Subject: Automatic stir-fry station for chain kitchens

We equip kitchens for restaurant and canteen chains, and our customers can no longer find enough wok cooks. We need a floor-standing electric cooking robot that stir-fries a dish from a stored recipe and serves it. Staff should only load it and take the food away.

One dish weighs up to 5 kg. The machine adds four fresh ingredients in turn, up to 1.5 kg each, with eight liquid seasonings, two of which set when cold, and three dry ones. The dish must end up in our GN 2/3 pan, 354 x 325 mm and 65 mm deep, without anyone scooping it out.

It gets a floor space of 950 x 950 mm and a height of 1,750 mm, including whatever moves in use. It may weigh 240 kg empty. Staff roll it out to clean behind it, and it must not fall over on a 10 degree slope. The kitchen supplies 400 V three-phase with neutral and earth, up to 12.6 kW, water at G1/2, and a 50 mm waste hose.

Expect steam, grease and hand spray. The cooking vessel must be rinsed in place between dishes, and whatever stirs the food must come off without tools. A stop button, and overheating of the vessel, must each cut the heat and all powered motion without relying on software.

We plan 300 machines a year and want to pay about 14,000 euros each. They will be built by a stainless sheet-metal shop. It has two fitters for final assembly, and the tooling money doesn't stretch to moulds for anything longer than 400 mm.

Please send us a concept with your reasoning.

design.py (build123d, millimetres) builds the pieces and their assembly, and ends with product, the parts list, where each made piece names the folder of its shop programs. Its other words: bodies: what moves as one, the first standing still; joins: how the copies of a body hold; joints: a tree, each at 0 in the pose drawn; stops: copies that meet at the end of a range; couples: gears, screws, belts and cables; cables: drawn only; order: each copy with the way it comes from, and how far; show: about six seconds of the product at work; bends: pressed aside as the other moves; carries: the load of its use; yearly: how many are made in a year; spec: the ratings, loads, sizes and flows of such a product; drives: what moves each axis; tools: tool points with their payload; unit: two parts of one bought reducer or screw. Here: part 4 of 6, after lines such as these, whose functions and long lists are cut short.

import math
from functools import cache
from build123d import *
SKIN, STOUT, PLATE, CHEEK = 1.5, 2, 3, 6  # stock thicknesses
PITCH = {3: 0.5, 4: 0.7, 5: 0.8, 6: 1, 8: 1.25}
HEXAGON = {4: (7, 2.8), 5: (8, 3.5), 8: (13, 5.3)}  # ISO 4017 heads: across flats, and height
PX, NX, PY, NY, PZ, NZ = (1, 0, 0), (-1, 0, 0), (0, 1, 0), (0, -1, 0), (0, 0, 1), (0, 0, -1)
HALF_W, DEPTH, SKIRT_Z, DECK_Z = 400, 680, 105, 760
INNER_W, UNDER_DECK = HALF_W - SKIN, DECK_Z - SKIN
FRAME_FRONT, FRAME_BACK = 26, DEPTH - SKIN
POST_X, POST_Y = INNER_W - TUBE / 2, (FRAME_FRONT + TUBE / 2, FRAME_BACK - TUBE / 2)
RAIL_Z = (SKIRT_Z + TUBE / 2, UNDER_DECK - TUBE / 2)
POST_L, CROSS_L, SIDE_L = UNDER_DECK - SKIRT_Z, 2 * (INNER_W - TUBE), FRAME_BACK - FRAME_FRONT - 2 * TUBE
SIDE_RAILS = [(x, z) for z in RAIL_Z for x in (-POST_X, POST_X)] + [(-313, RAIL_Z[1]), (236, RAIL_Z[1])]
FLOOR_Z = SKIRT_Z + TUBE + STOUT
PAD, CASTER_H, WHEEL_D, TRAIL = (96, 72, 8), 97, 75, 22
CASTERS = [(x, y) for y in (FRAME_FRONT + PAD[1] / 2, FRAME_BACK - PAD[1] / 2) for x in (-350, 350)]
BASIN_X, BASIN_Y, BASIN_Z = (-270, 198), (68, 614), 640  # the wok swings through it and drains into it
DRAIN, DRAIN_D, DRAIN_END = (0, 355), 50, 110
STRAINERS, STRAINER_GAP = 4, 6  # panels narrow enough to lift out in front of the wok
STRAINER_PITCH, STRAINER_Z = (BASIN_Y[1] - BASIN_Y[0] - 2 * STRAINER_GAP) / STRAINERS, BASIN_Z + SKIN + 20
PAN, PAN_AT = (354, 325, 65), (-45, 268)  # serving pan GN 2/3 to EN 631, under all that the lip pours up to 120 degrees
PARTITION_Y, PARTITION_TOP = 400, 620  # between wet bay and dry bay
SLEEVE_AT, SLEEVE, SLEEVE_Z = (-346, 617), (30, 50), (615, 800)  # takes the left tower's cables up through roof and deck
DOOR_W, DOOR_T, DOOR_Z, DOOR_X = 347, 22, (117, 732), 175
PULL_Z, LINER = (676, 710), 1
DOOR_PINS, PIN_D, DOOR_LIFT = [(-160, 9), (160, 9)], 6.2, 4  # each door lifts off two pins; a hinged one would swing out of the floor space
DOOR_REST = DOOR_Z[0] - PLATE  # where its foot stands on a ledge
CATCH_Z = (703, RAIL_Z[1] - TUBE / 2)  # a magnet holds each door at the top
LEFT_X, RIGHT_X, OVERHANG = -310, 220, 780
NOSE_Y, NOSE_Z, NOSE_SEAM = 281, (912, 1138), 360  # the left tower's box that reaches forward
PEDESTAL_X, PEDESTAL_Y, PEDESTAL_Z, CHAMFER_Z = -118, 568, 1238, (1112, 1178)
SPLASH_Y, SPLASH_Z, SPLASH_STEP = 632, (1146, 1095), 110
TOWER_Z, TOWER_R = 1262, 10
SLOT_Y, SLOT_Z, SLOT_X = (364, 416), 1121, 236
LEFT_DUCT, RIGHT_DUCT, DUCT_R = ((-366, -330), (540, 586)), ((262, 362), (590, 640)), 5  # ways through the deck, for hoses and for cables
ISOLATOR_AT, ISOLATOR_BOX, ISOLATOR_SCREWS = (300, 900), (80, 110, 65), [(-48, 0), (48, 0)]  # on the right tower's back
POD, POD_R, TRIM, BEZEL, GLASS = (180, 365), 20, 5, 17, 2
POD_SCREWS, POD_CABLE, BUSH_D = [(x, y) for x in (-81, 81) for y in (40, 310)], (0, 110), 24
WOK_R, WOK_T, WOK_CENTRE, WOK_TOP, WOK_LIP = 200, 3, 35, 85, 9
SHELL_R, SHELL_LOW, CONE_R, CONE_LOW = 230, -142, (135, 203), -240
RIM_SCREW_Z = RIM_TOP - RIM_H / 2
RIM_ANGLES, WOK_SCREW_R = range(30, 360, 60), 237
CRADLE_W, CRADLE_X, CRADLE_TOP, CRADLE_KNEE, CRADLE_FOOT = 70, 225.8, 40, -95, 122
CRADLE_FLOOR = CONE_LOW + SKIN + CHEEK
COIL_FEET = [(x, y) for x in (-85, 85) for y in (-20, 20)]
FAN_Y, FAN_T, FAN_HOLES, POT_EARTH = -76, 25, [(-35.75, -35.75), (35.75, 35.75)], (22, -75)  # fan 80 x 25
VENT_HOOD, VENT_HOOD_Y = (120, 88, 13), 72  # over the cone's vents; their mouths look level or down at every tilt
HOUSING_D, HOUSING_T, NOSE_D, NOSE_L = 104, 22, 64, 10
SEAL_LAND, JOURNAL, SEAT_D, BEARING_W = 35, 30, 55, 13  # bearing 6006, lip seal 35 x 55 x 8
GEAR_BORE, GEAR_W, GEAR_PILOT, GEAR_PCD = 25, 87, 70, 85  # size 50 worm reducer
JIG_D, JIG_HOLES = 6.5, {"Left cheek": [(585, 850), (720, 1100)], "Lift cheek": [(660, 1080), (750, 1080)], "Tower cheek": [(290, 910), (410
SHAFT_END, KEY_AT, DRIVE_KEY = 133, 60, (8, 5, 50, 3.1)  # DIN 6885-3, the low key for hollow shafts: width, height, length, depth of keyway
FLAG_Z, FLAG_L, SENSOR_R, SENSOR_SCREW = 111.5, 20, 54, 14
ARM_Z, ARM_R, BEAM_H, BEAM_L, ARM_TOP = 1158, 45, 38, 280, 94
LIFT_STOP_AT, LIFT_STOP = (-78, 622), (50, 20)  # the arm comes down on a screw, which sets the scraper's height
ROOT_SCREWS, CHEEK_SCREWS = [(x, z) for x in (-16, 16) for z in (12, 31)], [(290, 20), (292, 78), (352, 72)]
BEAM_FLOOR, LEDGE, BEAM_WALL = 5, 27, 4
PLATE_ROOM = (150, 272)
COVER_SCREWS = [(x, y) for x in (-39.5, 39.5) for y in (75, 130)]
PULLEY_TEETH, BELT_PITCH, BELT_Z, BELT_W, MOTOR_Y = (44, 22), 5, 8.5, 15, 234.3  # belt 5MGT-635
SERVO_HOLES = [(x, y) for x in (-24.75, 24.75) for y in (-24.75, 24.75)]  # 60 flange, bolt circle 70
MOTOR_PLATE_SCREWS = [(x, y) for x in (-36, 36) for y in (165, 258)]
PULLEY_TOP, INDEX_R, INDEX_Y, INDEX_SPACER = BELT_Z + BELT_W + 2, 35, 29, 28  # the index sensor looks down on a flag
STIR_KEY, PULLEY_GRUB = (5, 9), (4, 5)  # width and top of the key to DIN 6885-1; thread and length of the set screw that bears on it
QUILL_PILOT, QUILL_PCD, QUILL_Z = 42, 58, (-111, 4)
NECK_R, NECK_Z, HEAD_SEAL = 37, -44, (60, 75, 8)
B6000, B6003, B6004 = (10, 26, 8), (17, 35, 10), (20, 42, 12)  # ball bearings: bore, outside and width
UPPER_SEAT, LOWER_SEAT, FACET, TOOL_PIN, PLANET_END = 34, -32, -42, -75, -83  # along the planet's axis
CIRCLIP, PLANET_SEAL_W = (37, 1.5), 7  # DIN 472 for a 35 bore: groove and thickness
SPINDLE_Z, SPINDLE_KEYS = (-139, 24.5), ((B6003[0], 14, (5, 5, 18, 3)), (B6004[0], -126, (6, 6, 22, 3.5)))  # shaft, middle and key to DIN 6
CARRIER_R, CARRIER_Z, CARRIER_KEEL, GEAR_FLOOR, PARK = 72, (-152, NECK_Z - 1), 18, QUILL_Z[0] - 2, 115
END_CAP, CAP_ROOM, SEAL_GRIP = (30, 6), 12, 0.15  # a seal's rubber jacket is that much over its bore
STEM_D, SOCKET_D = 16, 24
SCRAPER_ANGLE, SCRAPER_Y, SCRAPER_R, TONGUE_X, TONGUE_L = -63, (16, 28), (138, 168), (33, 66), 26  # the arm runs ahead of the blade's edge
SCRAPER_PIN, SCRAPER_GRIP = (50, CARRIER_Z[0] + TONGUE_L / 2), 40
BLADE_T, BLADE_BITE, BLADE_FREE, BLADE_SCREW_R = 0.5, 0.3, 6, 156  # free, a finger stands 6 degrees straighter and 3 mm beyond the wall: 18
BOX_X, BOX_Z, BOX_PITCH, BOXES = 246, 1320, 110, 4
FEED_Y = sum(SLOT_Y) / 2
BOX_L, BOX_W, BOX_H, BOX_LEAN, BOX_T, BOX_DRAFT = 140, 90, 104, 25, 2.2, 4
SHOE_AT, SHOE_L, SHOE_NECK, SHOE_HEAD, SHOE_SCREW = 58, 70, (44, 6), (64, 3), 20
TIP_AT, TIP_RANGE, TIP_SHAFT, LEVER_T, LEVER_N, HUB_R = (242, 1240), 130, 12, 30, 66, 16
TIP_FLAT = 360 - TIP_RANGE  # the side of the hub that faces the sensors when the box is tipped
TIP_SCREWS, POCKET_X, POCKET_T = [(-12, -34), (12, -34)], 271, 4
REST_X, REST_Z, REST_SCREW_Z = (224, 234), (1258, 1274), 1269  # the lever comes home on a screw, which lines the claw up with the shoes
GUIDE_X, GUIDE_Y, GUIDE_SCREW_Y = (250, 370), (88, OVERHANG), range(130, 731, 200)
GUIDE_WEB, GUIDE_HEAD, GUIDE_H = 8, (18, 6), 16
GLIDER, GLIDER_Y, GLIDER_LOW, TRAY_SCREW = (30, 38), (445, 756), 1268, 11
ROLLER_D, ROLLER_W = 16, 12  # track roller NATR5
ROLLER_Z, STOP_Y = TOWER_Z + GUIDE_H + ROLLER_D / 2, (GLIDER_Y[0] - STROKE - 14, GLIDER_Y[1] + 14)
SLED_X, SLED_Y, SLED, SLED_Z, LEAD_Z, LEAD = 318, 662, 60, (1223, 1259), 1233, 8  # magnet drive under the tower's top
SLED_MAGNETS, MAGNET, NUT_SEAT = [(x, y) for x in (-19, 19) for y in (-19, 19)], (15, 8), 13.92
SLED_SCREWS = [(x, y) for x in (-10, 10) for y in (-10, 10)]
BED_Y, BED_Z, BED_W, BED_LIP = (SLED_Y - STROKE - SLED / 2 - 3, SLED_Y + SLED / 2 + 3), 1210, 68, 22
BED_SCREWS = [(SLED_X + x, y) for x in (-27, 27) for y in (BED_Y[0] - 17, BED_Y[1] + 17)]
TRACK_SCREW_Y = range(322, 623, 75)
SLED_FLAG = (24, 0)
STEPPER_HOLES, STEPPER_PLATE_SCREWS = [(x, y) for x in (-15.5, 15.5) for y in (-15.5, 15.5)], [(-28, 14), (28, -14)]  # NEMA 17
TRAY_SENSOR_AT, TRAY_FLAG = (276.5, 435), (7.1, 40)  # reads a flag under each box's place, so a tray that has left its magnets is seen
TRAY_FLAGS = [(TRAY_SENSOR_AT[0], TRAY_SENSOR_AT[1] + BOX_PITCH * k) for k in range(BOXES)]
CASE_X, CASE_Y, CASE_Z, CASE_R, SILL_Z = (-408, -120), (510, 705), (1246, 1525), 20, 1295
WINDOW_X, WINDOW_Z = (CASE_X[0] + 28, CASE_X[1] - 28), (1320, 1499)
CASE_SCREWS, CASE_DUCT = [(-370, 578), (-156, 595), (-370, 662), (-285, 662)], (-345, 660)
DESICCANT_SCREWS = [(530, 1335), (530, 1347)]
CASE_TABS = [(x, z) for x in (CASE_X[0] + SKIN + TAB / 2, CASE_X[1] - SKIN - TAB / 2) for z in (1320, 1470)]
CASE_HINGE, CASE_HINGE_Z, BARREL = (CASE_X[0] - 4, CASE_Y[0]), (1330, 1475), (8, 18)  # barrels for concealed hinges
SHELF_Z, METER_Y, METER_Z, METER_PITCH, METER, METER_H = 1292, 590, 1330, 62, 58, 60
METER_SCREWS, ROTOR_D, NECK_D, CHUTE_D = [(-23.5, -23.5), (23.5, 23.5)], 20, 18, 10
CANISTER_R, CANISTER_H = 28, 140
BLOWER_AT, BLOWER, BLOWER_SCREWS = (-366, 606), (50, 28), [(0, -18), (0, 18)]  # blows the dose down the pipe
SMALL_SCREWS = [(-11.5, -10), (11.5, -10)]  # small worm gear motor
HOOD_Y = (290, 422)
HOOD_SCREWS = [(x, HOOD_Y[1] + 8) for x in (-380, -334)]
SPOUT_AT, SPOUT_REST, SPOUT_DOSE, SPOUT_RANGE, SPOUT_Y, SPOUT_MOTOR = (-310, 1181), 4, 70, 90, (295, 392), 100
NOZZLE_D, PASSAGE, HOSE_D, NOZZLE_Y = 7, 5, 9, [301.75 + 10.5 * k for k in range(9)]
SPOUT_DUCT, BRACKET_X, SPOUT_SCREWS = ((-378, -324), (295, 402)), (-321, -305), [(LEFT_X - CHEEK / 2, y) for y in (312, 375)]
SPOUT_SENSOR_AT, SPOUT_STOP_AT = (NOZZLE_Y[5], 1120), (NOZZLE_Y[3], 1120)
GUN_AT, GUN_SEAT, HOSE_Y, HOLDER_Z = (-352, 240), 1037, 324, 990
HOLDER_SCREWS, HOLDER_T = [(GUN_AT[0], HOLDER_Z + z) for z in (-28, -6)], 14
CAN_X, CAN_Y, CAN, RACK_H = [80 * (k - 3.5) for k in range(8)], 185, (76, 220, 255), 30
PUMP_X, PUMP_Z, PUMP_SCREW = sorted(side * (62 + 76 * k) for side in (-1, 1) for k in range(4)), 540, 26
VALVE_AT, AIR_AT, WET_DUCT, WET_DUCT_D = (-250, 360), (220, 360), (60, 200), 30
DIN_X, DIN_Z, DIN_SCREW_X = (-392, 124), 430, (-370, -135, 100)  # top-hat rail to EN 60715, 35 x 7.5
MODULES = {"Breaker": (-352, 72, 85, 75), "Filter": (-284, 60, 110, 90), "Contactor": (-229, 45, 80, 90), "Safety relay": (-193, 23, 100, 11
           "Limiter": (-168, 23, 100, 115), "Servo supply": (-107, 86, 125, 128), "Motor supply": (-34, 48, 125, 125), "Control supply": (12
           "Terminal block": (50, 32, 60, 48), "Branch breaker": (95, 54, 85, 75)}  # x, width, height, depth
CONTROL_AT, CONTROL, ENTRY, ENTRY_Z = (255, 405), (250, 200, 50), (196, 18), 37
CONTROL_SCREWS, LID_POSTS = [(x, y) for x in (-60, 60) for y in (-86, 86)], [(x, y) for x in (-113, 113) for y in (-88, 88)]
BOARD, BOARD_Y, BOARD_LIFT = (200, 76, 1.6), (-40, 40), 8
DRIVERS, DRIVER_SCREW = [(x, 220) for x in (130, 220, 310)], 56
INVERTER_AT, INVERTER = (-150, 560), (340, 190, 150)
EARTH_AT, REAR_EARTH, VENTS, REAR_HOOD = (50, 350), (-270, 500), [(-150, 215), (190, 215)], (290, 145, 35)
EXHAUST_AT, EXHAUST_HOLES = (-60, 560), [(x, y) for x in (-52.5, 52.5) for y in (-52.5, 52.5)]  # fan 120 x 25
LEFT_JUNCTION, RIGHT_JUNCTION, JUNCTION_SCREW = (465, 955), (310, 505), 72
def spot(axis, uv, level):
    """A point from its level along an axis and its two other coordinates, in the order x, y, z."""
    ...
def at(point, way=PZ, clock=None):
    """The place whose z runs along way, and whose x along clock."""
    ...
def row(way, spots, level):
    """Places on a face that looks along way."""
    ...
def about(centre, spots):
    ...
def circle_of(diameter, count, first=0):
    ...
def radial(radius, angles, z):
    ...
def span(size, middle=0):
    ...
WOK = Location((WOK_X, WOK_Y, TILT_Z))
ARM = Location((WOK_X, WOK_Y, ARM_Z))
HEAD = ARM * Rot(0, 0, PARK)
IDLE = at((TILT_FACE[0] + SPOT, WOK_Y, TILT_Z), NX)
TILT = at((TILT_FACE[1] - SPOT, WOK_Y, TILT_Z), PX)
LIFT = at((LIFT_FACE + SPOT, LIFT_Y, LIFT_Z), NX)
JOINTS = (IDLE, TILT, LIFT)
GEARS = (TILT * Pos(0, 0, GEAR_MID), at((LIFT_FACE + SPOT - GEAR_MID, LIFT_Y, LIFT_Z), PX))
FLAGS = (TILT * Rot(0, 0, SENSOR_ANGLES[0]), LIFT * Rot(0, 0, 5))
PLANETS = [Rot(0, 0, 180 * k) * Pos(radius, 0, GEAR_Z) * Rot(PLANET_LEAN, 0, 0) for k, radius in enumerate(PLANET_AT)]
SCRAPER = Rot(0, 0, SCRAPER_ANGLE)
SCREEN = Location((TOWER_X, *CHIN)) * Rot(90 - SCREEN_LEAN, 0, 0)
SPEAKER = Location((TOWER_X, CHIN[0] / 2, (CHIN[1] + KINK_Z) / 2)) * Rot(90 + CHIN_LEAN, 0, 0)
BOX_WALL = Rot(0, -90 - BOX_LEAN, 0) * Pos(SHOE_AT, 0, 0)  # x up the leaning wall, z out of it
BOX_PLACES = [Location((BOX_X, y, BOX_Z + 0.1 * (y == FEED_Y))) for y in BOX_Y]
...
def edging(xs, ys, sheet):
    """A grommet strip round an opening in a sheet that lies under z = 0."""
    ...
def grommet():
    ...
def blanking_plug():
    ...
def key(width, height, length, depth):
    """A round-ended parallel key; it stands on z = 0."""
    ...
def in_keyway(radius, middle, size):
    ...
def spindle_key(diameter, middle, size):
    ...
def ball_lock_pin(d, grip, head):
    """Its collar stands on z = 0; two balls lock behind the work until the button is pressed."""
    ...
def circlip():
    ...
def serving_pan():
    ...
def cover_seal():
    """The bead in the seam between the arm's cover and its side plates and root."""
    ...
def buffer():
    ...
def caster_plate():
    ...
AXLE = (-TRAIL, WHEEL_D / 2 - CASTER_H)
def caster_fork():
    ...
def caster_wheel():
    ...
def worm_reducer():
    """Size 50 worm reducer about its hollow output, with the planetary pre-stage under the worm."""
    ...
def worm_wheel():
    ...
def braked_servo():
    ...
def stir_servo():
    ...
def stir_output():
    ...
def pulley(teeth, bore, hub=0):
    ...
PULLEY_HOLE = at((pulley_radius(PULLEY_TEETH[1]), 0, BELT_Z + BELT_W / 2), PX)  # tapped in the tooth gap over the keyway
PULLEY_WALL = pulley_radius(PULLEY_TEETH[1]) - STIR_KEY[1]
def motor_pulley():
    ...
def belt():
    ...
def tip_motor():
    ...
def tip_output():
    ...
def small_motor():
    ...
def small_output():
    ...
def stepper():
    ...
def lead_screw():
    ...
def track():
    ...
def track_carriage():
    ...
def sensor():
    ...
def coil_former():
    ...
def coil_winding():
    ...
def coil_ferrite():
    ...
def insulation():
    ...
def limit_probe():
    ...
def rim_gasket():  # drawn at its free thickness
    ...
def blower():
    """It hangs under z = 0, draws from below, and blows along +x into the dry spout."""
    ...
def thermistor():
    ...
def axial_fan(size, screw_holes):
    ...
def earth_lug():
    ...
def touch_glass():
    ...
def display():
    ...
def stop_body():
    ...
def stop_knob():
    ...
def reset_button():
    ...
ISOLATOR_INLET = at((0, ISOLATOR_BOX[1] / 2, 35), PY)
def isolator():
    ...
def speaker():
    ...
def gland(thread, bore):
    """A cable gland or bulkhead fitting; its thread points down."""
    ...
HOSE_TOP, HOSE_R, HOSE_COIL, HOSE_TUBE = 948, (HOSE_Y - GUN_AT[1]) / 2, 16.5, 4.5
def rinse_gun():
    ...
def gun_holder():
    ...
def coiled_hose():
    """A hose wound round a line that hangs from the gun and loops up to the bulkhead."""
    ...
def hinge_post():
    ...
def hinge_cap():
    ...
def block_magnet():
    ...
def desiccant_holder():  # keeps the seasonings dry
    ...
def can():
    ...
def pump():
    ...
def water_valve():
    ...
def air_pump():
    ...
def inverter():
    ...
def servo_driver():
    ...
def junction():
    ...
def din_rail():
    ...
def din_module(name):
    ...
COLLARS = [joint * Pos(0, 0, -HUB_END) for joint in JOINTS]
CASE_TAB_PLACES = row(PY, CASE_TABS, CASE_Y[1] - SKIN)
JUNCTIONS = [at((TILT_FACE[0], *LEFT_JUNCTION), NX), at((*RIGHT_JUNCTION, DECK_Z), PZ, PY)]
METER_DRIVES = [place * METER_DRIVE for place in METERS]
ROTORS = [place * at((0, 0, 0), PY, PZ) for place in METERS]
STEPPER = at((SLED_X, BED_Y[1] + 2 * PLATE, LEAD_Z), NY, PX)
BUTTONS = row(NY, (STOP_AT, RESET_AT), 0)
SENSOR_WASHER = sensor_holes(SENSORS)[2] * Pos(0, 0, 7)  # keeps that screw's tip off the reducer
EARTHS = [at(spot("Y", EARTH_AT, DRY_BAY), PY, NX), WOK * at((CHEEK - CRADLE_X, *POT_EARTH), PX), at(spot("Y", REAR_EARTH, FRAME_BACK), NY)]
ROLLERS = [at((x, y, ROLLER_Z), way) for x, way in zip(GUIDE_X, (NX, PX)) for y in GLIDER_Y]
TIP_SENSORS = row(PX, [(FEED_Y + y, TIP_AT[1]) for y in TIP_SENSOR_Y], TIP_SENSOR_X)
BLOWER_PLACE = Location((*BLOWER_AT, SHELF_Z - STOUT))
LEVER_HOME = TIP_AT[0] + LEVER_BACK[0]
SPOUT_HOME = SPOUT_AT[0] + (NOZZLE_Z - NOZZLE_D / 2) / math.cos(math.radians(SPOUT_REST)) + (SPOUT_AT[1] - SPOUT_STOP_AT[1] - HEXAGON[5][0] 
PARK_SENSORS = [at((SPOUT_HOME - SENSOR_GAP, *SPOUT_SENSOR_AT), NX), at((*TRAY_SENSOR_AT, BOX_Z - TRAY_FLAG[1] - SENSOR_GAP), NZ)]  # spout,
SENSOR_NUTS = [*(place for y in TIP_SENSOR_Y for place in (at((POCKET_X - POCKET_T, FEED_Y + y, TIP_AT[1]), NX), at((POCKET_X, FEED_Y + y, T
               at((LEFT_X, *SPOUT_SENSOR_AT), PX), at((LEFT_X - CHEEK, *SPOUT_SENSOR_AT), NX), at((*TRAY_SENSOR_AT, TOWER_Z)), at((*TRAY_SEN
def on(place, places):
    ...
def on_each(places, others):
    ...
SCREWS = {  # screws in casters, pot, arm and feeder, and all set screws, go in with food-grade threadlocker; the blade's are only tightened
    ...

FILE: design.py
    "Rest screw": ("ISO4017 M5x12", [at((LEVER_HOME + HEXAGON[5][1], FEED_Y, REST_SCREW_Z), NX), at((SPOUT_HOME - HEXAGON[5][1], *SPOUT_STOP_AT), PX)]),  # lever, spout
    "Flag screw": ("ISO4762 M6x40", on_each(FLAGS, [at((GEAR_BORE / 2 + 39.99, 0, FLAG_Z + FLAG_SCREW_Z), PX)])),
    "Sensor plate screw": ("ISO7380 M8x16", on_each((TILT, LIFT), row(PZ, gear_holes()[1:3], SENSOR_FACE))),
    "Sensor screw": ("ISO7380 M3x10", [place * Pos(0, 0, 7 + 0.5 * (k == 2)) for k, place in enumerate(sensor_holes(SENSORS))]),
    "Index screw": ("ISO4762 M3x40", [INDEX_SENSOR * Pos(SENSOR_SCREW, 0, 7)]),
    "Exhaust screw": ("ISO7380 M4x30", row(NY, about(EXHAUST_AT, EXHAUST_HOLES), FRAME_BACK - FAN_T)),
    "Isolator screw": ("ISO7380 M4x6", on(ISOLATOR, row(PZ, ISOLATOR_SCREWS, 2))),
    "Earth screw": ("ISO7380 M4x6", on_each(EARTHS[:2], [Pos(0, 0, 1.3)])),

    "Rim screw": ("ISO7380 M5x12", on(WOK, on_each(radial(SHELL_R - SKIN - 0.04, RIM_ANGLES, RIM_SCREW_Z), [Rot(180, 0, 0)]))),
    "Wok screw": ("ISO10642 M4x12", on(WOK, row(PZ, WOK_SCREWS, WOK_TOP))),
    "Coil screw": ("ISO7380 M6x20", on(WOK, row(NZ, COIL_FEET, CONE_LOW))),
    "Fan screw": ("ISO7380 M4x30", on(WOK, row(PZ, about((0, FAN_Y), FAN_HOLES), CONE_LOW + SKIN + FAN_T))),
    "Beam screw": ("ISO4762 M6x20", on(ARM, row(NY, ROOT_SCREWS, PLATE_ROOM[1]))),
    "Arm plate screw": ("ISO10642 M3x10", on(ARM, row(NX, CHEEK_SCREWS, -ARM_R) + row(PX, CHEEK_SCREWS, ARM_R))),
    "Cover screw": ("ISO4762 M4x50", on(ARM, row(NZ, COVER_SCREWS, 0))),
    "Quill screw": ("ISO10642 M4x12", on(ARM, row(PZ, circle_of(QUILL_PCD, 4, 45), BEAM_FLOOR))),
    "Servo screw": ("ISO7380 M5x10", on(ARM, row(NZ, about((0, MOTOR_Y), SERVO_HOLES), LEDGE))),
    "Motor plate screw": ("ISO4762 M5x12", on(ARM, row(PZ, MOTOR_PLATE_SCREWS, LEDGE + PLATE))),
    "Pulley screw": ("ISO7380 M6x20", [HEAD * Pos(0, 0, PULLEY_TOP + CHEEK)]),
    "Pulley set screw": ("ISO4026 M{}x{}".format(*PULLEY_GRUB), [ARM * Pos(0, MOTOR_Y, 0) * PULLEY_HOLE * Pos(0, 0, PULLEY_GRUB[1] - PULLEY_WALL)]),
    "Spindle screw": ("ISO7380 M6x16", [HEAD * at((0, 0, HUB_LOW - STOUT), NZ)]),
    "Blade screw": ("ISO4017 M4x12", on(HEAD * SCRAPER, row(PY, BLADE_SCREWS, SCRAPER_Y[1] + BLADE_T))),  # hexagon heads leave no socket for food
    "Guide screw": ("ISO10642 M4x20", row(PZ, GUIDE_SCREWS, TOWER_Z + GUIDE_H)),
    "Stop screw": ("ISO4762 M4x8", row(PZ, [(x, y) for y in STOP_Y for x in GUIDE_X], TOWER_Z + GUIDE_H)),  # keeps a tray that is pushed off its magnets on the rails
    "Roller screw": ("ISO7380 M5x40", on_each(ROLLERS, [Pos(0, 0, GLIDER[0] / 2)])),
    "Tray screw": ("ISO10642 M3x12", row(PZ, TRAY_SCREWS, BOX_Z)),
    "Sled flag": ("ISO7380 M6x8", row(NZ, about((SLED_X, SLED_Y), [SLED_FLAG]), SLED_Z[0])),
    "Lever flag": ("ISO7380 M4x6", on(LEVER_AT, LEVER_FLAGS)),
    "Track screw": ("ISO4762 M3x8", row(PZ, [(SLED_X, y) for y in TRACK_SCREW_Y], BED_Z + 3.5)),
    "Sled screw": ("ISO4762 M3x25", row(PZ, about((SLED_X, SLED_Y), SLED_SCREWS), SLED_Z[0] + 22)),
    "Stepper screw": ("ISO10642 M3x6", on(STEPPER, row(PZ, STEPPER_HOLES, PLATE))),
    "Stepper plate screw": ("ISO7380 M3x6", on(STEPPER, row(NZ, STEPPER_PLATE_SCREWS, 0))),
    "Tip motor screw": ("ISO4762 M4x40", on(TIP, row(NZ, TIP_SCREWS, -36))),
    "Lever screw": ("ISO4026 M6x10", [LEVER_AT * LEVER_GRUB * Pos(0, 0, TIP_SHAFT / 2 + 9)]),
    "Claw screw": ("ISO4762 M6x35", on(LEVER_AT, on_each(LEVER_SCREWS, [Pos(0, 0, -10)]))),
    "Shoe screw": ("ISO7380 M4x10", on_each(on_each(BOX_PLACES, [BOX_WALL]), row(NZ, [(0, -SHOE_SCREW), (0, SHOE_SCREW)], -BOX_T))),
    "Case screw": ("ISO7380 M5x16", row(PZ, CASE_SCREWS, CASE_ROOM[1][0])),
    "Desiccant screw": ("ISO7380 M3x8", row(NX, DESICCANT_SCREWS, CASE_X[0])),
    "Case back screw": ("ISO7380 M4x6", row(PY, CASE_TABS, CASE_Y[1])),
    "Blower screw": ("ISO7380 M3x8", on(BLOWER_PLACE, row(PZ, BLOWER_SCREWS, STOUT))),
    "Meter screw": ("ISO4762 M4x65", on_each(METERS, row(PZ, METER_SCREWS, METER_LEVELS[1]))),
    "Meter motor screw": ("ISO4762 M3x30", on_each(METER_DRIVES, row(NZ, SMALL_SCREWS, -22))),
    "Rotor screw": ("ISO4026 M3x6", on_each(ROTORS, [at((8.5, 0, METER / 2 - GRUB_AT), PX)])),
    "Spout motor screw": ("ISO4762 M3x25", on(SPOUT_DRIVE, row(NZ, SMALL_SCREWS, -22))),
    "Bar screw": ("ISO4026 M3x8", [SPOUT * BAR_SCREW * Pos(0, 0, 10.5)]),
    "Bracket screw": ("ISO7380 M3x8", row(PZ, SPOUT_SCREWS, NOSE_Z[1] + PLATE)),
    "Hood screw": ("ISO7380 M4x8", row(PZ, HOOD_SCREWS, NOSE_Z[1] + PLATE)),
    "Holder screw": ("ISO7380 M4x20", row(NY, HOLDER_SCREWS, NOSE_Y - HOLDER_T)),
    "Junction screw": ("ISO7380 M3x5", on_each(JUNCTIONS, row(PZ, [(-JUNCTION_SCREW, 0), (JUNCTION_SCREW, 0)], 2))),
    "Pump screw": ("ISO7380 M4x8", row(NY, PUMP_SCREWS, PARTITION_Y - 3)),
    "Floor screw": ("ISO7380 M4x6", row(PZ, FLOOR_SCREWS, FLOOR_Z + 2)),
    "Driver screw": ("ISO7380 M4x6", row(PY, DRIVER_SCREWS, DRY_BAY + 2)),
    "Rail screw": ("ISO7380 M4x6", row(PY, [(x, DIN_Z) for x in DIN_SCREW_X], DRY_BAY + 1)),
    "Control case screw": ("ISO7380 M4x6", on(CASE, row(PZ, CONTROL_SCREWS, SKIN))),
    "Board screw": ("ISO7380 M3x6", on(CASE, row(PZ, BOARD_POSTS, BOARD_LIFT + BOARD[2]))),
    "Lid screw": ("ISO7380 M3x8", on(CASE, row(PZ, LID_POSTS, CONTROL[2] + SKIN))),
}
CLINCH_NUTS = {  # the sheet that each is pressed into, its thread, and its places
    "Floor nut": ("Floor", 4, row(NZ, FLOOR_SCREWS, FLOOR_Z - STOUT)),
    "Partition nut": ("Partition", 4, row(PY, PUMP_SCREWS, DRY_BAY) + row(NY, DRY_BAY_SCREWS, PARTITION_Y)),
    "Deck nut": ("Deck", 3, row(NZ, DECK_SCREWS, UNDER_DECK)),
    "Strip nut": ("Left strip", 4, row(NZ, HOOD_SCREWS, NOSE_Z[1] - SKIN) + row(PY, HOLDER_SCREWS, NOSE_Y + SKIN)),
    "Isolator nut": ("Tower back", 4, row(NY, about(ISOLATOR_AT, ISOLATOR_SCREWS), FRAME_BACK)),
    "Exhaust nut": ("Rear panel", 4, row(PY, about(EXHAUST_AT, EXHAUST_HOLES), DEPTH)),
    "Fan nut": ("Cone", 4, on(WOK, row(NZ, about((0, FAN_Y), FAN_HOLES), CONE_LOW))),
    "Guide nut": ("Tower wall", 4, row(NZ, GUIDE_SCREWS, TOWER_Z - STOUT)),
    "Case nut": ("Pedestal", 5, row(NZ, CASE_SCREWS, PEDESTAL_Z - SKIN)),
    "Shelf nut": ("Case shelf", 4, row(NZ, SHELF_SCREWS, SHELF_Z - STOUT)),
}


def screws(name):
    standard, places = SCREWS[name]
    return [place * screw(standard) for place in places]


def clinch_nuts(name):
    _, thread, places = CLINCH_NUTS[name]
    return [place * clinch_nut(thread) for place in places]


def set_out(part, places):
    return [place * part for place in places]


HERE = Location()
CASTER_PLACES = row(PZ, CASTERS, CASTER_H)
DOORS = [Location((side * DOOR_X, 0, 0)) for side in (-1, 1)]
PIN_PLACES = [xy for side in (-1, 1) for xy in about((side * DOOR_X, 0), DOOR_PINS)]
UPRIGHT = [Location((0, 0, SKIRT_Z + POST_L / 2)) * Rot(0, turn, 0) for turn in (0, 180)]
GLIDERS = row(PZ, [(x, y) for x in GUIDE_X for y in GLIDER_Y], GLIDER_LOW)
SLED_AT, DRAG_AT = Location((SLED_X, SLED_Y, SLED_Z[0])), Location((SLED_X, SLED_Y, TOWER_Z + 1))
BARRELS = [Location((*CASE_HINGE, z)) for z in CASE_HINGE_Z]
GUN = Location((*GUN_AT, 0))
BULKHEAD, MAINS = at((GUN_AT[0], HOSE_Y, NOSE_Z[0]), NZ), ISOLATOR * ISOLATOR_INLET
DIN = {name: Location((x, DRY_BAY, DIN_Z)) for name, (x, *_) in MODULES.items()}
PLANET_PLACES = on(HEAD, PLANETS)
PLANET_BEARINGS, PILOT_BEARINGS = (on_each(PLANET_PLACES, [Pos(0, 0, z)]) for z in (LOWER_SEAT, UPPER_SEAT))

if __name__ == "__main__":
    assembly = Compound(children=[
        *set_out(make_post(), row(PZ, [(x, y) for y in POST_Y for x in (-POST_X, POST_X)], SKIRT_Z + POST_L / 2)),  # Post
        *set_out(make_front_rail(), [Location((0, POST_Y[0], z)) for z in RAIL_Z]),  # Front rail
        *set_out(make_rear_rail(), [Location((0, POST_Y[1], z)) for z in RAIL_Z]),  # Rear rail
        *set_out(make_side_rail(), [Location((x, sum(POST_Y) / 2, z)) for x, z in SIDE_RAILS]),  # Side rail
        *set_out(make_caster_pad(), CASTER_PLACES),  # Caster pad
        *set_out(caster_plate(), CASTER_PLACES),  # Caster plate
        *set_out(caster_fork(), CASTER_PLACES),  # Caster fork
        *set_out(caster_wheel(), on_each(CASTER_PLACES, [at((0, *AXLE), PX)])),  # Caster wheel
        *screws("Caster screw"),  # Caster screw
        *set_out(rivet_nut(4), on_each(SCREWS["Rear screw"][1], [Pos(0, 0, -SKIN)])),  # Rear nut
        *clinch_nuts("Floor nut"),  # Floor nut
        *clinch_nuts("Partition nut"),  # Partition nut
        *clinch_nuts("Deck nut"),  # Deck nut
        *clinch_nuts("Strip nut"),  # Strip nut
        *clinch_nuts("Guide nut"),  # Guide nut
        *clinch_nuts("Isolator nut"),  # Isolator nut
        *clinch_nuts("Exhaust nut"),  # Exhaust nut
        *set_out(sleeve(0, 4, 12), [*row(NZ, BED_SCREWS, TOWER_Z), EARTHS[2] * Pos(0, 0, -SKIN)]),  # Stud
        *set_out(lock_nut(4), [*row(NZ, BED_SCREWS, TOWER_Z - STOUT - PLATE), EARTHS[2] * Pos(0, 0, 1.3)]),  # Stud nut
        HERE * make_floor(),  # Floor-1
        HERE * make_partition(),  # Partition-1
        ROOF * make_drip_roof(),  # Drip roof-1
        Location((*SLEEVE_AT, 0)) * make_cable_sleeve(),  # Cable sleeve-1
        HERE * make_can_rack(),  # Can rack-1
        *set_out(make_side_panel(), UPRIGHT),  # Side panel
        HERE * make_deck(),  # Deck-1
        HERE * make_basin(),  # Basin-1
        *set_out(make_basin_end(), [Location((x, 0, 0)) for x in (BASIN_X[0], BASIN_X[1] - SKIN)]),  # Basin end
        Location((*DRAIN, DRAIN_END)) * make_waste_pipe(),  # Waste pipe-1
        *set_out(make_strainer(), [Location((0, BASIN_Y[0] + STRAINER_GAP + STRAINER_PITCH * (k + 0.5), 0)) for k in range(STRAINERS)]),  # Strainer
        Location((*PAN_AT, STRAINER_Z)) * serving_pan(),  # Serving pan-1
        HERE * make_rear_panel(),  # Rear panel-1
        *set_out(make_rear_hood(), row(PY, [*VENTS, EXHAUST_AT], DEPTH)),  # Rear hood
        *screws("Rear screw"),  # Rear screw
        *set_out(make_door(), DOORS),  # Door
        *set_out(make_door_cap(), DOORS),  # Door cap
        *set_out(make_door_liner(), DOORS),  # Door liner
        *set_out(make_door_pull(), on_each(DOORS, [Pos(0, 0, PULL_Z[0])])),  # Door pull
        *set_out(make_door_foot(), DOORS),  # Door foot
        *set_out(make_door_ledge(), DOORS),  # Door ledge
        *set_out(sleeve(0, 6, 12), row(PZ, PIN_PLACES, DOOR_REST + DOOR_LIFT - 12)),  # Door pin
        *set_out(make_door_catch(), DOORS),  # Door catch
        *set_out(sleeve(0, 20, 4), row(NY, [(side * DOOR_X, CATCH_Z[0] + 12) for side in (-1, 1)], FRAME_FRONT)),  # Door magnet

        HERE * make_left_wall(),  # Left wall-1
        HERE * make_hatch_frame(),  # Hatch frame-1
        HERE * make_hatch(),  # Hatch-1
        *screws("Hatch screw"),  # Hatch screw
        HERE * make_left_strip(),  # Left strip-1
        HERE * make_column_front(),  # Column front-1
        HERE * make_left_back(),  # Left back-1
        HERE * make_left_cheek(),  # Left cheek-1
        HERE * make_lift_cheek(),  # Lift cheek-1
        *set_out(blanking_plug(), row(PX, JIG_HOLES["Lift cheek"], PEDESTAL_X)),  # Blanking plug
        HERE * make_lift_stop(),  # Lift stop-1
        *screws("Lift stop screw"),  # Lift stop screw
        at((*LIFT_STOP_AT, SPLASH_Z[0])) * nut(8, 13, 4),  # Lift stop nut-1
        HERE * make_column_cover(),  # Column cover-1
        HERE * make_pedestal(),  # Pedestal-1
        HERE * make_splash_wall(),  # Splash wall-1
        HERE * make_lift_cover(),  # Lift cover-1
        *screws("Lift cover screw"),  # Lift cover screw
        HERE * make_tower_wall(),  # Tower wall-1
        HERE * make_tower_cheek(),  # Tower cheek-1
        HERE * make_tower_front(),  # Tower front-1
        HERE * make_tower_back(),  # Tower back-1
        HERE * make_tower_panel(),  # Tower panel-1
        *set_out(make_panel_tab(), TOWER_TAB_PLACES + CASE_TAB_PLACES),  # Panel tab
        *screws("Tower screw"),  # Tower screw
        SCREEN * make_screen_trim(),  # Screen trim-1
        SCREEN * Pos(0, 0, TRIM) * make_screen_bezel(),  # Screen bezel-1
        SCREEN * Pos(0, 0, TRIM + BEZEL) * touch_glass(),  # Touch glass-1
        SCREEN * Pos(0, 0, TRIM + BEZEL) * display(),  # Display-1
        *screws("Screen screw"),  # Screen screw
        SPEAKER * Pos(0, 0, -SKIN) * speaker(),  # Speaker-1
        BUTTONS[0] * stop_body(),  # Stop switch-1
        BUTTONS[0] * stop_knob(),  # Stop knob-1
        BUTTONS[1] * reset_button(),  # Reset button-1
        *set_out(nut(22, 27, 5), on_each([*BUTTONS, BULKHEAD], [Pos(0, 0, -SKIN - 5)])),  # Panel nut

        WOK * make_wok(),  # Wok-1
        WOK * make_rim_ring(),  # Rim ring-1
        WOK * rim_gasket(),  # Rim gasket-1
        WOK * make_shell(),  # Shell-1
        WOK * make_cone(),  # Cone-1
        WOK * make_cradle(),  # Cradle-1
        *set_out(make_trunnion_boss(), [WOK * at((side * CRADLE_X, 0, 0), (side, 0, 0)) for side in (-1, 1)]),  # Trunnion boss
        *set_out(make_vent_hood(), on(WOK, row(NZ, [(0, -VENT_HOOD_Y), (0, VENT_HOOD_Y)], CONE_LOW))),  # Vent hood
        *clinch_nuts("Fan nut"),  # Fan nut
        WOK * coil_former(),  # Coil former-1
        WOK * coil_winding(),  # Coil winding-1
        *set_out(coil_ferrite(), [WOK * Rot(0, 0, a) for a in range(0, 360, 45)]),  # Coil ferrite
        WOK * insulation(),  # Insulation-1
        WOK * Pos(0, 0, CRADLE_FLOOR) * thermistor(),  # Thermistor-1
        WOK * limit_probe(),  # Limit probe-1
        WOK * Pos(0, FAN_Y, CONE_LOW + SKIN) * axial_fan(80, FAN_HOLES),  # Coil fan-1
        *screws("Rim screw"),  # Rim screw
        *screws("Wok screw"),  # Wok screw
        *screws("Coil screw"),  # Coil screw
        *screws("Fan screw"),  # Fan screw
        IDLE * make_idle_trunnion(),  # Idle trunnion-1
        *set_out(make_drive_shaft(), (TILT, LIFT)),  # Drive shaft
        *set_out(key(*DRIVE_KEY), on_each((TILT, LIFT), [in_keyway(GEAR_BORE / 2, KEY_AT, DRIVE_KEY)])),  # Drive key
        *screws("Trunnion screw"),  # Trunnion screw
        *set_out(make_collar(), COLLARS[:2]),  # Trunnion collar
        COLLARS[2] * make_collar(),  # Lift collar-1
        *set_out(make_bearing_housing(), JOINTS),  # Bearing housing
        *set_out(sleeve(46.5, SEAT_D, BEARING_W), (TILT, LIFT)),  # Joint bearing
        *set_out(sleeve(JOURNAL, 46.4, BEARING_W), (TILT, LIFT)),  # Joint inner ring
        IDLE * make_idle_bush(),  # Idle bush-1
        *set_out(sleeve(SEAL_LAND, SEAT_D, 8, -NOSE_L), JOINTS),  # Joint seal
        *screws("Housing screw"),  # Housing screw
        *screws("Idle housing screw"),  # Idle housing screw
        *set_out(worm_reducer(), GEARS),  # Worm reducer
        *set_out(worm_wheel(), GEARS),  # Worm wheel
        *set_out(braked_servo(), GEARS),  # Braked servo
        *set_out(make_sensor_plate(), [GEARS[k] * Pos(0, 0, side * (GEAR_W + PLATE) / 2) for k, side in enumerate((1, -1))]),  # Sensor plate
        *screws("Sensor plate screw"),  # Sensor plate screw
        *set_out(make_flag_hub(), on_each(FLAGS, [Pos(0, 0, FLAG_Z)])),  # Flag hub
        *screws("Flag screw"),  # Flag screw
        *set_out(sensor(), SENSORS),  # Sensor
        SENSOR_WASHER * sleeve(3.2, 7, 0.5),  # Sensor washer-1
        *screws("Sensor screw"),  # Sensor screw
        INDEX_SENSOR * sensor(),  # Index sensor-1
        INDEX_SENSOR * Pos(SENSOR_SCREW, 0, 0) * sleeve(3.2, 8, INDEX_SPACER, -INDEX_SPACER),  # Index spacer-1
        *screws("Index screw"),  # Index screw

        ARM * make_arm_root(),  # Arm root-1
        ARM * make_arm_beam(),  # Arm beam-1
        ARM * make_arm_left_plate(),  # Arm left plate-1
        ARM * make_arm_right_plate(),  # Arm right plate-1
        ARM * make_arm_cover(),  # Arm cover-1
        ARM * cover_seal(),  # Cover seal-1
        ARM * make_motor_plate(),  # Motor plate-1
        ARM * Pos(0, MOTOR_Y, LEDGE + PLATE) * stir_servo(),  # Stir servo-1
        ARM * Pos(0, MOTOR_Y, LEDGE + PLATE) * stir_output(),  # Stir output-1
        ARM * Pos(0, MOTOR_Y, 0) * motor_pulley(),  # Motor pulley-1
        HEAD * pulley(PULLEY_TEETH[0], B6003[0], 22),  # Spindle pulley-1
        ARM * belt(),  # Belt-1
        ARM * make_sun_quill(),  # Sun quill-1
        ARM * Pos(0, 0, SPINDLE_SEATS[0]) * outer_ring(B6003),  # Spindle bearing-1
        ARM * Pos(0, 0, SPINDLE_SEATS[0]) * inner_ring(B6003),  # Spindle inner ring-1
        ARM * Pos(0, 0, QUILL_Z[0]) * outer_ring(B6004),  # Carrier bearing-1
        ARM * Pos(0, 0, QUILL_Z[0]) * inner_ring(B6004),  # Carrier inner ring-1
        HEAD * make_spindle(),  # Spindle-1
        HEAD * spindle_key(*SPINDLE_KEYS[0]),  # Pulley key-1
        HEAD * spindle_key(*SPINDLE_KEYS[1]),  # Carrier key-1
        HEAD * Pos(0, 0, GEAR_FLOOR) * sleeve(B6004[0] + 0.05, 26, QUILL_Z[0] - GEAR_FLOOR),  # Carrier spacer-1
        HEAD * at((0, 0, HUB_LOW), NZ) * make_end_washer(),  # End washer-1
        HEAD * Pos(0, 0, CARRIER_Z[0]) * sleeve(0, END_CAP[0] + SEAL_GRIP, END_CAP[1]),  # End cap-1
        ARM * at((0, 0, PULLEY_TOP), PZ, PY) * make_index_flag(),  # Index flag-1
        HEAD * make_carrier(),  # Carrier-1
        HEAD * Pos(0, 0, SEAL_Z) * sleeve(HEAD_SEAL[0], HEAD_SEAL[1] + SEAL_GRIP, HEAD_SEAL[2]),  # Head seal-1
        PLANET_PLACES[0] * make_slow_planet(),  # Slow planet-1
        PLANET_PLACES[1] * make_fast_planet(),  # Fast planet-1
        *set_out(outer_ring(B6003), PLANET_BEARINGS),  # Planet bearing
        *set_out(inner_ring(B6003), PLANET_BEARINGS),  # Planet inner ring
        *set_out(outer_ring(B6000), PILOT_BEARINGS),  # Pilot bearing
        *set_out(inner_ring(B6000), PILOT_BEARINGS),  # Pilot inner ring
        *set_out(circlip(), PLANET_BEARINGS),  # Circlip
        *set_out(sleeve(B6003[0], B6003[1] + SEAL_GRIP, PLANET_SEAL_W, FACET), PLANET_PLACES),  # Planet seal
        *set_out(make_tool_stem(), PLANET_PLACES),  # Tool stem
        *set_out(make_paddle(), PLANET_PLACES),  # Paddle

        *set_out(ball_lock_pin(6, SOCKET_D, 9), on_each(PLANET_PLACES, [at((0, SOCKET_D / 2, TOOL_PIN), PY)])),  # Tool pin
        HEAD * SCRAPER * at(spot("Y", SCRAPER_PIN, PIN_Y[1]), PY) * ball_lock_pin(8, SCRAPER_GRIP, 18),  # Scraper pin-1
        HEAD * SCRAPER * make_scraper(),  # Scraper-1
        HEAD * SCRAPER * make_scraper_blade(),  # Scraper blade-1
        *screws("Lift shaft screw"),  # Lift shaft screw
        *screws("Beam screw"),  # Beam screw
        *screws("Arm plate screw"),  # Arm plate screw
        *screws("Cover screw"),  # Cover screw
        *screws("Quill screw"),  # Quill screw
        *screws("Servo screw"),  # Servo screw
        *screws("Motor plate screw"),  # Motor plate screw
        *screws("Pulley screw"),  # Pulley screw
        *screws("Pulley set screw"),  # Pulley set screw
        *screws("Spindle screw"),  # Spindle screw
        *screws("Blade screw"),  # Blade screw

        *set_out(make_guide_rail(), [Location((x, 0, TOWER_Z)) for x in GUIDE_X]),  # Guide rail
        *set_out(make_glider(), GLIDERS),  # Glider
        *set_out(sleeve(10.1, ROLLER_D, ROLLER_W - 1, (1 - ROLLER_W) / 2), ROLLERS),  # Roller
        *set_out(sleeve(5.04, 10, ROLLER_W, -ROLLER_W / 2), ROLLERS),  # Roller hub
        *set_out(lock_nut(5), on_each(ROLLERS, [at((0, 0, -GLIDER[0] / 2), NZ)])),  # Roller nut
        HERE * make_box_tray(),  # Box tray-1
        *set_out(sleeve(5, *TRAY_FLAG), row(NZ, TRAY_FLAGS, BOX_Z)),  # Tray flag
        DRAG_AT * make_magnet_block(),  # Magnet block-1
        SLED_AT * make_sled(),  # Sled-1
        *set_out(sleeve(0, *MAGNET), on(DRAG_AT, row(PZ, SLED_MAGNETS, 0)) + on(SLED_AT, row(NZ, SLED_MAGNETS, SLED_Z[1] - SLED_Z[0]))),  # Drive magnet
        HERE * make_feeder_bed(),  # Feeder bed-1
        Location((SLED_X, 0, BED_Z)) * track(),  # Track-1
        Location((SLED_X, SLED_Y, BED_Z)) * track_carriage(),  # Track carriage-1
        STEPPER * stepper(),  # Stepper-1
        STEPPER * make_stepper_plate(),  # Stepper plate-1
        STEPPER * lead_screw(),  # Lead screw-1
        at((SLED_X, SLED_Y + SLED / 2, LEAD_Z), NY) * sleeve(8.05, 14, 16),  # Lead nut-1
        *set_out(flanged_sleeve(6.03, 8, 3, 12, 1), [at((SLED_X, BED_Y[0] - PLATE, LEAD_Z), NY), at((SPOUT_AT[0], SPOUT_Y[0], SPOUT_AT[1]), PY)]),  # Small bush
        *set_out(buffer(), [at((SLED_X - 22, y, LEAD_Z), way) for y, way in zip(BED_Y, (NY, PY))]),  # Buffer
        *set_out(make_box(), BOX_PLACES),  # Box
        *set_out(make_box_shoe(), on_each(BOX_PLACES, [BOX_WALL])),  # Box shoe
        CLAW * make_claw(),  # Claw-1
        LEVER_AT * make_lever(),  # Lever-1
        HERE * make_lever_pocket(),  # Lever pocket-1
        HERE * make_lever_rest(),  # Lever rest-1
        *screws("Rest screw"),  # Rest screw
        *set_out(nut(5, 8, 2.5), [at((REST_X[0], FEED_Y, REST_SCREW_Z), NX), at((LEFT_X, *SPOUT_STOP_AT), PX)]),  # Rest nut
        HERE * make_pocket_floor(),  # Pocket floor-1
        TIP * tip_motor(),  # Tip motor-1
        TIP * Rot(0, 0, TIP_FLAT) * tip_output(),  # Tip output-1
        at((TIP_AT[0], SLOT_Y[0], TIP_AT[1]), PY) * flanged_sleeve(12.05, 14, 4, 20, 1),  # Lever bush-1
        *set_out(sleeve(0, 8, 20), TIP_SENSORS),  # Tip sensor
        *set_out(sleeve(0, 8, 30), PARK_SENSORS),  # Park sensor
        *set_out(nut(8, 13, 4), SENSOR_NUTS),  # Sensor nut
        *screws("Guide screw"),  # Guide screw
        *screws("Tray screw"),  # Tray screw
        *screws("Stop screw"),  # Stop screw
        *screws("Roller screw"),  # Roller screw
        *screws("Sled flag"),  # Sled flag
        *screws("Lever flag"),  # Lever flag
        *screws("Track screw"),  # Track screw
        *screws("Sled screw"),  # Sled screw
        *screws("Stepper screw"),  # Stepper screw
        *screws("Stepper plate screw"),  # Stepper plate screw
        *screws("Tip motor screw"),  # Tip motor screw
        *screws("Lever screw"),  # Lever screw
        *screws("Claw screw"),  # Claw screw
        *screws("Shoe screw"),  # Shoe screw

        HERE * make_plinth(),  # Plinth-1
        HERE * make_case_bottom(),  # Case bottom-1
        HERE * make_case_top(),  # Case top-1
        Location((0, 0, CASE_Z[1])) * make_fill_lid(),  # Fill lid-1
        HERE * make_case_sill(),  # Case sill-1
        HERE * make_case_shelf(),  # Case shelf-1
        HERE * make_case_back(),  # Case back-1
        *clinch_nuts("Case nut"),  # Case nut
        *clinch_nuts("Shelf nut"),  # Shelf nut
        HERE * make_dry_spout(),  # Dry spout-1
        BLOWER_PLACE * blower(),  # Blower-1
        HERE * make_window_frame(),  # Window frame-1
        HERE * make_window_pane(),  # Window pane-1
        *set_out(hinge_post(), BARRELS),  # Hinge post
        *set_out(hinge_cap(), BARRELS),  # Hinge cap
        Location((CASE_ROOM[0][1], CASE_Y[0], sum(WINDOW_Z) / 2)) * block_magnet(),  # Window magnet-1
        HERE * desiccant_holder(),  # Desiccant holder-1
        *screws("Desiccant screw"),  # Desiccant screw
        *set_out(make_meter_block(), METERS),  # Meter block
        *set_out(make_meter_rotor(), ROTORS),  # Meter rotor
        *set_out(small_motor(), METER_DRIVES),  # Meter motor
        *set_out(small_output(), on_each(METER_DRIVES, [Rot(0, 0, -90)])),  # Meter output
        *set_out(make_canister(), on_each(METERS, [Pos(0, 0, METER_LEVELS[1])])),  # Canister
        *set_out(make_canister_lid(), on_each(METERS, [Pos(0, 0, METER_LEVELS[1] + CANISTER_H)])),  # Canister lid
        *screws("Case screw"),  # Case screw
        *screws("Case back screw"),  # Case back screw
        *screws("Blower screw"),  # Blower screw
        *screws("Meter screw"),  # Meter screw
        *screws("Meter motor screw"),  # Meter motor screw
        *screws("Rotor screw"),  # Rotor screw

        HERE * make_hood(),  # Hood-1
        *set_out(make_hood_end(), [Location((0, y, 0)) for y in (HOOD_Y[0], HOOD_Y[1] - SKIN)]),  # Hood end
        HERE * make_hood_foot(),  # Hood foot-1
        HERE * make_spout_bracket(),  # Spout bracket-1
        SPOUT_DRIVE * small_motor(),  # Spout motor-1
        SPOUT_DRIVE * Rot(0, 0, 180 + SPOUT_REST - SPOUT_MOTOR) * small_output(),  # Spout output-1
        SPOUT * make_nozzle_bar(),  # Nozzle bar-1
        *set_out(make_nozzle(), [SPOUT * Pos(0, y, 0) for y in NOZZLE_Y]),  # Nozzle
        SPOUT * at((0, BAR_Y[0] + 10, 0), NY) * sleeve(0, 6, 14),  # Spout pin-1
        *screws("Spout motor screw"),  # Spout motor screw
        *screws("Bar screw"),  # Bar screw
        *screws("Bracket screw"),  # Bracket screw
        *screws("Hood screw"),  # Hood screw
        GUN * gun_holder(),  # Gun holder-1
        GUN * rinse_gun(),  # Rinse gun-1
        GUN * coiled_hose(),  # Coiled hose-1
        BULKHEAD * gland(22, 2 * HOSE_TUBE),  # Bulkhead-1
        *screws("Holder screw"),  # Holder screw

        *set_out(can(), row(PZ, [(x, CAN_Y) for x in CAN_X[:6]], FLOOR_Z)),  # Can
        *set_out(can(), row(PZ, [(x, CAN_Y) for x in CAN_X[6:]], FLOOR_Z)),  # Heated pot
        *set_out(pump(), row(NY, [(x, PUMP_Z) for x in PUMP_X], PARTITION_Y)),  # Pump
        Location((*VALVE_AT, FLOOR_Z)) * water_valve(),  # Water valve-1
        Location((*AIR_AT, FLOOR_Z)) * air_pump(),  # Air pump-1
        Location((*INVERTER_AT, FLOOR_Z)) * inverter(),  # Inverter-1
        *set_out(servo_driver(), [at((x, DRY_BAY, z), PY, PZ) for x, z in DRIVERS]),  # Servo driver
        Location((0, DRY_BAY, DIN_Z)) * din_rail(),  # DIN rail-1
        DIN["Breaker"] * din_module("Breaker"),  # Breaker-1
        DIN["Filter"] * din_module("Filter"),  # Filter-1
        DIN["Contactor"] * din_module("Contactor"),  # Contactor-1
        DIN["Safety relay"] * din_module("Safety relay"),  # Safety relay-1
        DIN["Limiter"] * din_module("Limiter"),  # Limiter-1
        DIN["Servo supply"] * din_module("Servo supply"),  # Servo supply-1
        DIN["Motor supply"] * din_module("Motor supply"),  # Motor supply-1
        DIN["Control supply"] * din_module("Control supply"),  # Control supply-1
        DIN["Terminal block"] * din_module("Terminal block"),  # Terminal block-1
        DIN["Branch breaker"] * din_module("Branch breaker"),  # Branch breaker-1
        CASE * make_control_case(),  # Control case-1
        CASE * Pos(0, 0, CONTROL[2]) * make_control_lid(),  # Control lid-1
        BOARDS[0] * make_control_board(),  # Control board-1
        BOARDS[1] * make_drive_board(),  # Drive board-1
        *set_out(sleeve(3, 4.2, BOARD_LIFT), on(CASE, row(PZ, BOARD_POSTS, 0))),  # Board post
        *set_out(sleeve(3, 4.2, CONTROL[2]), on(CASE, row(PZ, LID_POSTS, 0))),  # Lid post
        *set_out(junction(), JUNCTIONS),  # Junction box
        *set_out(sleeve(4.3, 8, 0.5), EARTHS),  # Earth washer
        *set_out(earth_lug(), on_each(EARTHS, [Pos(0, 0, 0.5)])),  # Earth lug
        Location((0, 0, DECK_Z)) * edging(*LEFT_DUCT, SKIN),  # Left edging-1
        Location((0, 0, DECK_Z)) * edging(*RIGHT_DUCT, SKIN),  # Right edging-1
        Location((0, 0, NOSE_Z[1])) * edging(*SPOUT_DUCT, SKIN),  # Spout edging-1
        *set_out(edging(span(ENTRY[0]), span(ENTRY[1]), SKIN), [CASE * at((0, way[1] * CONTROL[1] / 2, ENTRY_Z), way) for way in (NY, PY)]),  # Entry edging
        at(spot("Y", WET_DUCT, DRY_BAY), PY) * grommet(),  # Grommet-1
        at(spot("Y", EXHAUST_AT, FRAME_BACK), NY) * axial_fan(120, EXHAUST_HOLES),  # Exhaust fan-1
        *set_out(flanged_sleeve(21, BUSH_D, 12.5, 28, 1.5), [SCREEN * at((*POD_CABLE, -SKIN), NZ), at((*CASE_DUCT, CASE_ROOM[1][0])), ISOLATOR * at((0, 0, -SKIN), NZ)]),  # Cable bush
        MAINS * gland(25, 16.2),  # Mains gland-1
        ISOLATOR * isolator(),  # Isolator-1
        *screws("Isolator screw"),  # Isolator screw
        *screws("Pump screw"),  # Pump screw
        *screws("Floor screw"),  # Floor screw
        *screws("Driver screw"),  # Driver screw
        *screws("Rail screw"),  # Rail screw
        *screws("Control case screw"),  # Control case screw
        *screws("Board screw"),  # Board screw
        *screws("Lid screw"),  # Lid screw
        *screws("Junction screw"),  # Junction screw
        *screws("Exhaust screw"),  # Exhaust screw
        *screws("Earth screw"),  # Earth screw
    ])


# ================================================================ product
def made(material, finish, *names):
    return {name: {"folder": name.lower().replace(" ", "_"), "material": material, "finish": finish} for name in names}


def bought(name, finish, material, grams, *threads):
    return {"bought": name, "finish": finish, "material": material, "grams": grams, **({"threads": list(threads)} if threads else {})}


def thread(size, place, length, male=False, pitch=None):
    """A thread that runs down the z of a place."""
    return {"male": male, "d": size, "pitch": pitch or PITCH[size], "from": tuple(place.position), "to": tuple((place * Pos(0, 0, -length)).position)}


STAINLESS, BRUSHED, ALLOY, BLACK, ORANGE = "stainless steel 304", "brushed stainless steel", "aluminium 6061-T6", "black plastic", "#ff6a08 paint"
CASTER = "swivel plate caster with side brake, 75 mm polyurethane wheel, 150 kg"
WORM_DRIVE = "servo gear motor 48 V 200 W with brake and absolute encoder, size 50 worm reducer with planetary pre-stage, 400:1"
STIR_DRIVE = "servo gear motor 48 V 400 W, IP65, class F, with encoder to 120 C and right-angle planetary gearhead 25:1"
TIP_DRIVE = "worm gear motor 24 V 30 W 200:1 with Hall encoder"
SPOUT_UNIT = "worm gear motor 24 V 5 W 600:1 with Hall encoder"
METER_UNIT = "worm gear motor 24 V 10 W 100:1 with Hall encoder"
SCREW_DRIVE = "closed-loop stepper motor NEMA 17 24 V with driver, lead screw Tr8x8 and nut"
COIL = "concave induction coil 12 kW, litz wire potted on a PPS former with ferrite bars, glass-sleeved leads"
TOUCHSCREEN = "touchscreen computer 10.7 inch 24 V 12 W with cover glass"
STOP = "emergency stop switch 22 mm, two NC contacts, turn to release"
TRACK_UNIT, HINGE_UNIT, BIG_BEARING = "linear guide MGN12H", "weld-on lift-off hinge 8 x 36", "ball bearing 6006-2RS, 30 x 55 x 13"
ROLLER_UNIT, EDGING = "sealed stainless track roller NATR5, 5 x 16 x 12", "self-adhesive grommet strip"
CLINCH_STEEL = "precipitation-hardened stainless steel A286"  # the kind of clinch nut and stud that is sold for 304 sheet

PIECES = {
    **made(STAINLESS, BRUSHED, "Post", "Front rail", "Rear rail", "Side rail", "Caster pad", "Floor", "Partition", "Can rack", "Side panel", "Deck", "Basin",
           "Waste pipe", "Strainer", "Rear panel", "Door", "Door cap", "Door ledge", "Door foot", "Door catch", "Panel tab", "Left wall", "Hatch frame", "Hatch", "Left strip", "Column front",
           "Left back", "Left cheek", "Lift cheek", "Column cover", "Pedestal", "Lift cover", "Tower wall", "Tower cheek", "Tower front", "Tower back", "Tower panel", "Cradle",
           "Sensor plate", "Motor plate", "End washer", "Tool stem", "Paddle", "Scraper", "Feeder bed", "Pocket floor", "Case top", "Case bottom", "Case sill",
           "Case shelf", "Case back", "Hood", "Hood end", "Spout bracket", "Nozzle bar", "Nozzle", "Hood foot", "Drip roof", "Cable sleeve", "Basin end", "Rear hood", "Vent hood",
           "Trunnion boss", "Lift stop", "Lever rest", "Stepper plate"),
    **made(STAINLESS, "polished stainless steel", "Shell", "Cone"),
    **made(STAINLESS, "black paint", "Splash wall", "Rim ring", "Lever pocket"),
    **made("stainless steel 303", "stainless steel", "Idle trunnion", "Drive shaft", "Spindle"),
    **made("stainless steel 316", BRUSHED, "Meter rotor", "Dry spout"),
    **made("stainless steel 430", BRUSHED, "Door liner", "Index flag"),
    **made("stainless steel 430", "black paint", "Window frame"),
    **made("stainless steel 420", "stainless steel", "Slow planet", "Fast planet", "Sun quill"),
    **made("steel DC01", "blackened steel", "Wok"),
    **made(ALLOY, "aluminium", "Bearing housing", "Flag hub", "Arm root", "Arm beam", "Arm left plate", "Arm right plate", "Carrier", "Sled", "Magnet block",
           "Lift collar"),
    **made(ALLOY, "#ff6a08 anodised aluminium", "Trunnion collar"),
    **made(ALLOY, "#ececee paint", "Lever"),
    **made("aluminium A356", ORANGE, "Arm cover"),
    **made("aluminium 6063-T6", ORANGE, "Door pull"),
    **made("aluminium 6063-T6", "#1d1d20 anodised aluminium", "Guide rail", "Claw"),
    **made("aluminium 6063-T6", "#4a4a50 anodised aluminium", "Box shoe"),
    **made("aluminium 5052-H32", "#1d1d20 paint", "Box tray"),
    **made("aluminium 5052-H32", "aluminium", "Control case", "Control lid"),
    **made("acetal (POM)", BLACK, "Glider", "Plinth", "Idle bush"),
    **made("acetal (POM)", "#d4d4d4 plastic", "Meter block", "Fill lid"),
    **made("stainless spring steel 301", "stainless steel", "Scraper blade"),
    **made("acrylic", "#ff6a08 plastic", "Screen trim"),
    **made("ABS", "#d8d8da plastic", "Screen bezel"),
    **made("PC", "clear", "Window pane"),
    **made("copolyester", "clear", "Canister"),
    **made("copolyester", "#3c3c43 plastic", "Box"),
    **made("PP", BLACK, "Canister lid"),
    **made("FR4", "green plastic", "Control board", "Drive board"),
    **{name: {"bought": standard, "finish": "stainless steel"} for name, (standard, _) in SCREWS.items()},
    **{name: {"bought": f"CLINCH M{size}", "finish": "stainless steel", "material": CLINCH_STEEL} for name, (_, size, _) in CLINCH_NUTS.items()},
    "Stud": {"bought": "STUD M4x12", "finish": "stainless steel", "material": CLINCH_STEEL},
    **{name: {"bought": standard, "finish": "stainless steel"} for name, standard in {
        "Door pin": "ISO2338 6x12", "Spout pin": "ISO2338 6x14", "Lift stop nut": "ISO4035 M8", "Rest nut": "ISO4035 M5", "Stud nut": "ISO10511 M4", "Roller nut": "ISO7040 M5",
        "Sensor nut": "ISO4035 M8x1", "Sensor washer": "ISO7089 M3", "Spindle bearing": "BEARING 6003", "Spindle inner ring": "BEARING 6003",
        "Carrier bearing": "BEARING 6004", "Carrier inner ring": "BEARING 6004", "Planet bearing": "BEARING 6003", "Planet inner ring": "BEARING 6003",
        "Pilot bearing": "BEARING 6000", "Pilot inner ring": "BEARING 6000", "Tray flag": "STANDOFF M5x40"}.items()},
    **{name: {"bought": standard} for name, standard in {
        "Door magnet": "MAGNET 20x4", "Drive magnet": "MAGNET 15x8", "Buffer": "FOOT 10x3", "Board post": "STANDOFF M3x8",
        "Lid post": "STANDOFF M3x50"}.items()},
    "Tool pin": bought("ball-lock pin 6 x 24 with push button, hardened stainless", "stainless steel", "stainless steel", 14),
    "Scraper pin": bought("ball-lock pin 8 x 40 with push button, hardened stainless", "stainless steel", "stainless steel", 30),
    "Circlip": {**bought("internal circlip DIN 472 35 x 1.5", "steel", "spring steel", 3.5), "flexible": True},
    "Carrier spacer": bought("support ring DIN 988 20 x 26 x 2", "steel", "steel", 3),
    "Head seal": bought("shaft lip seal 60 x 75 x 8 with dust lip, food-grade FKM", "black rubber", "rubber FKM", 20),
    "End cap": bought("sealing cap 30 x 6, food-grade FKM", "black rubber", "rubber FKM", 6),
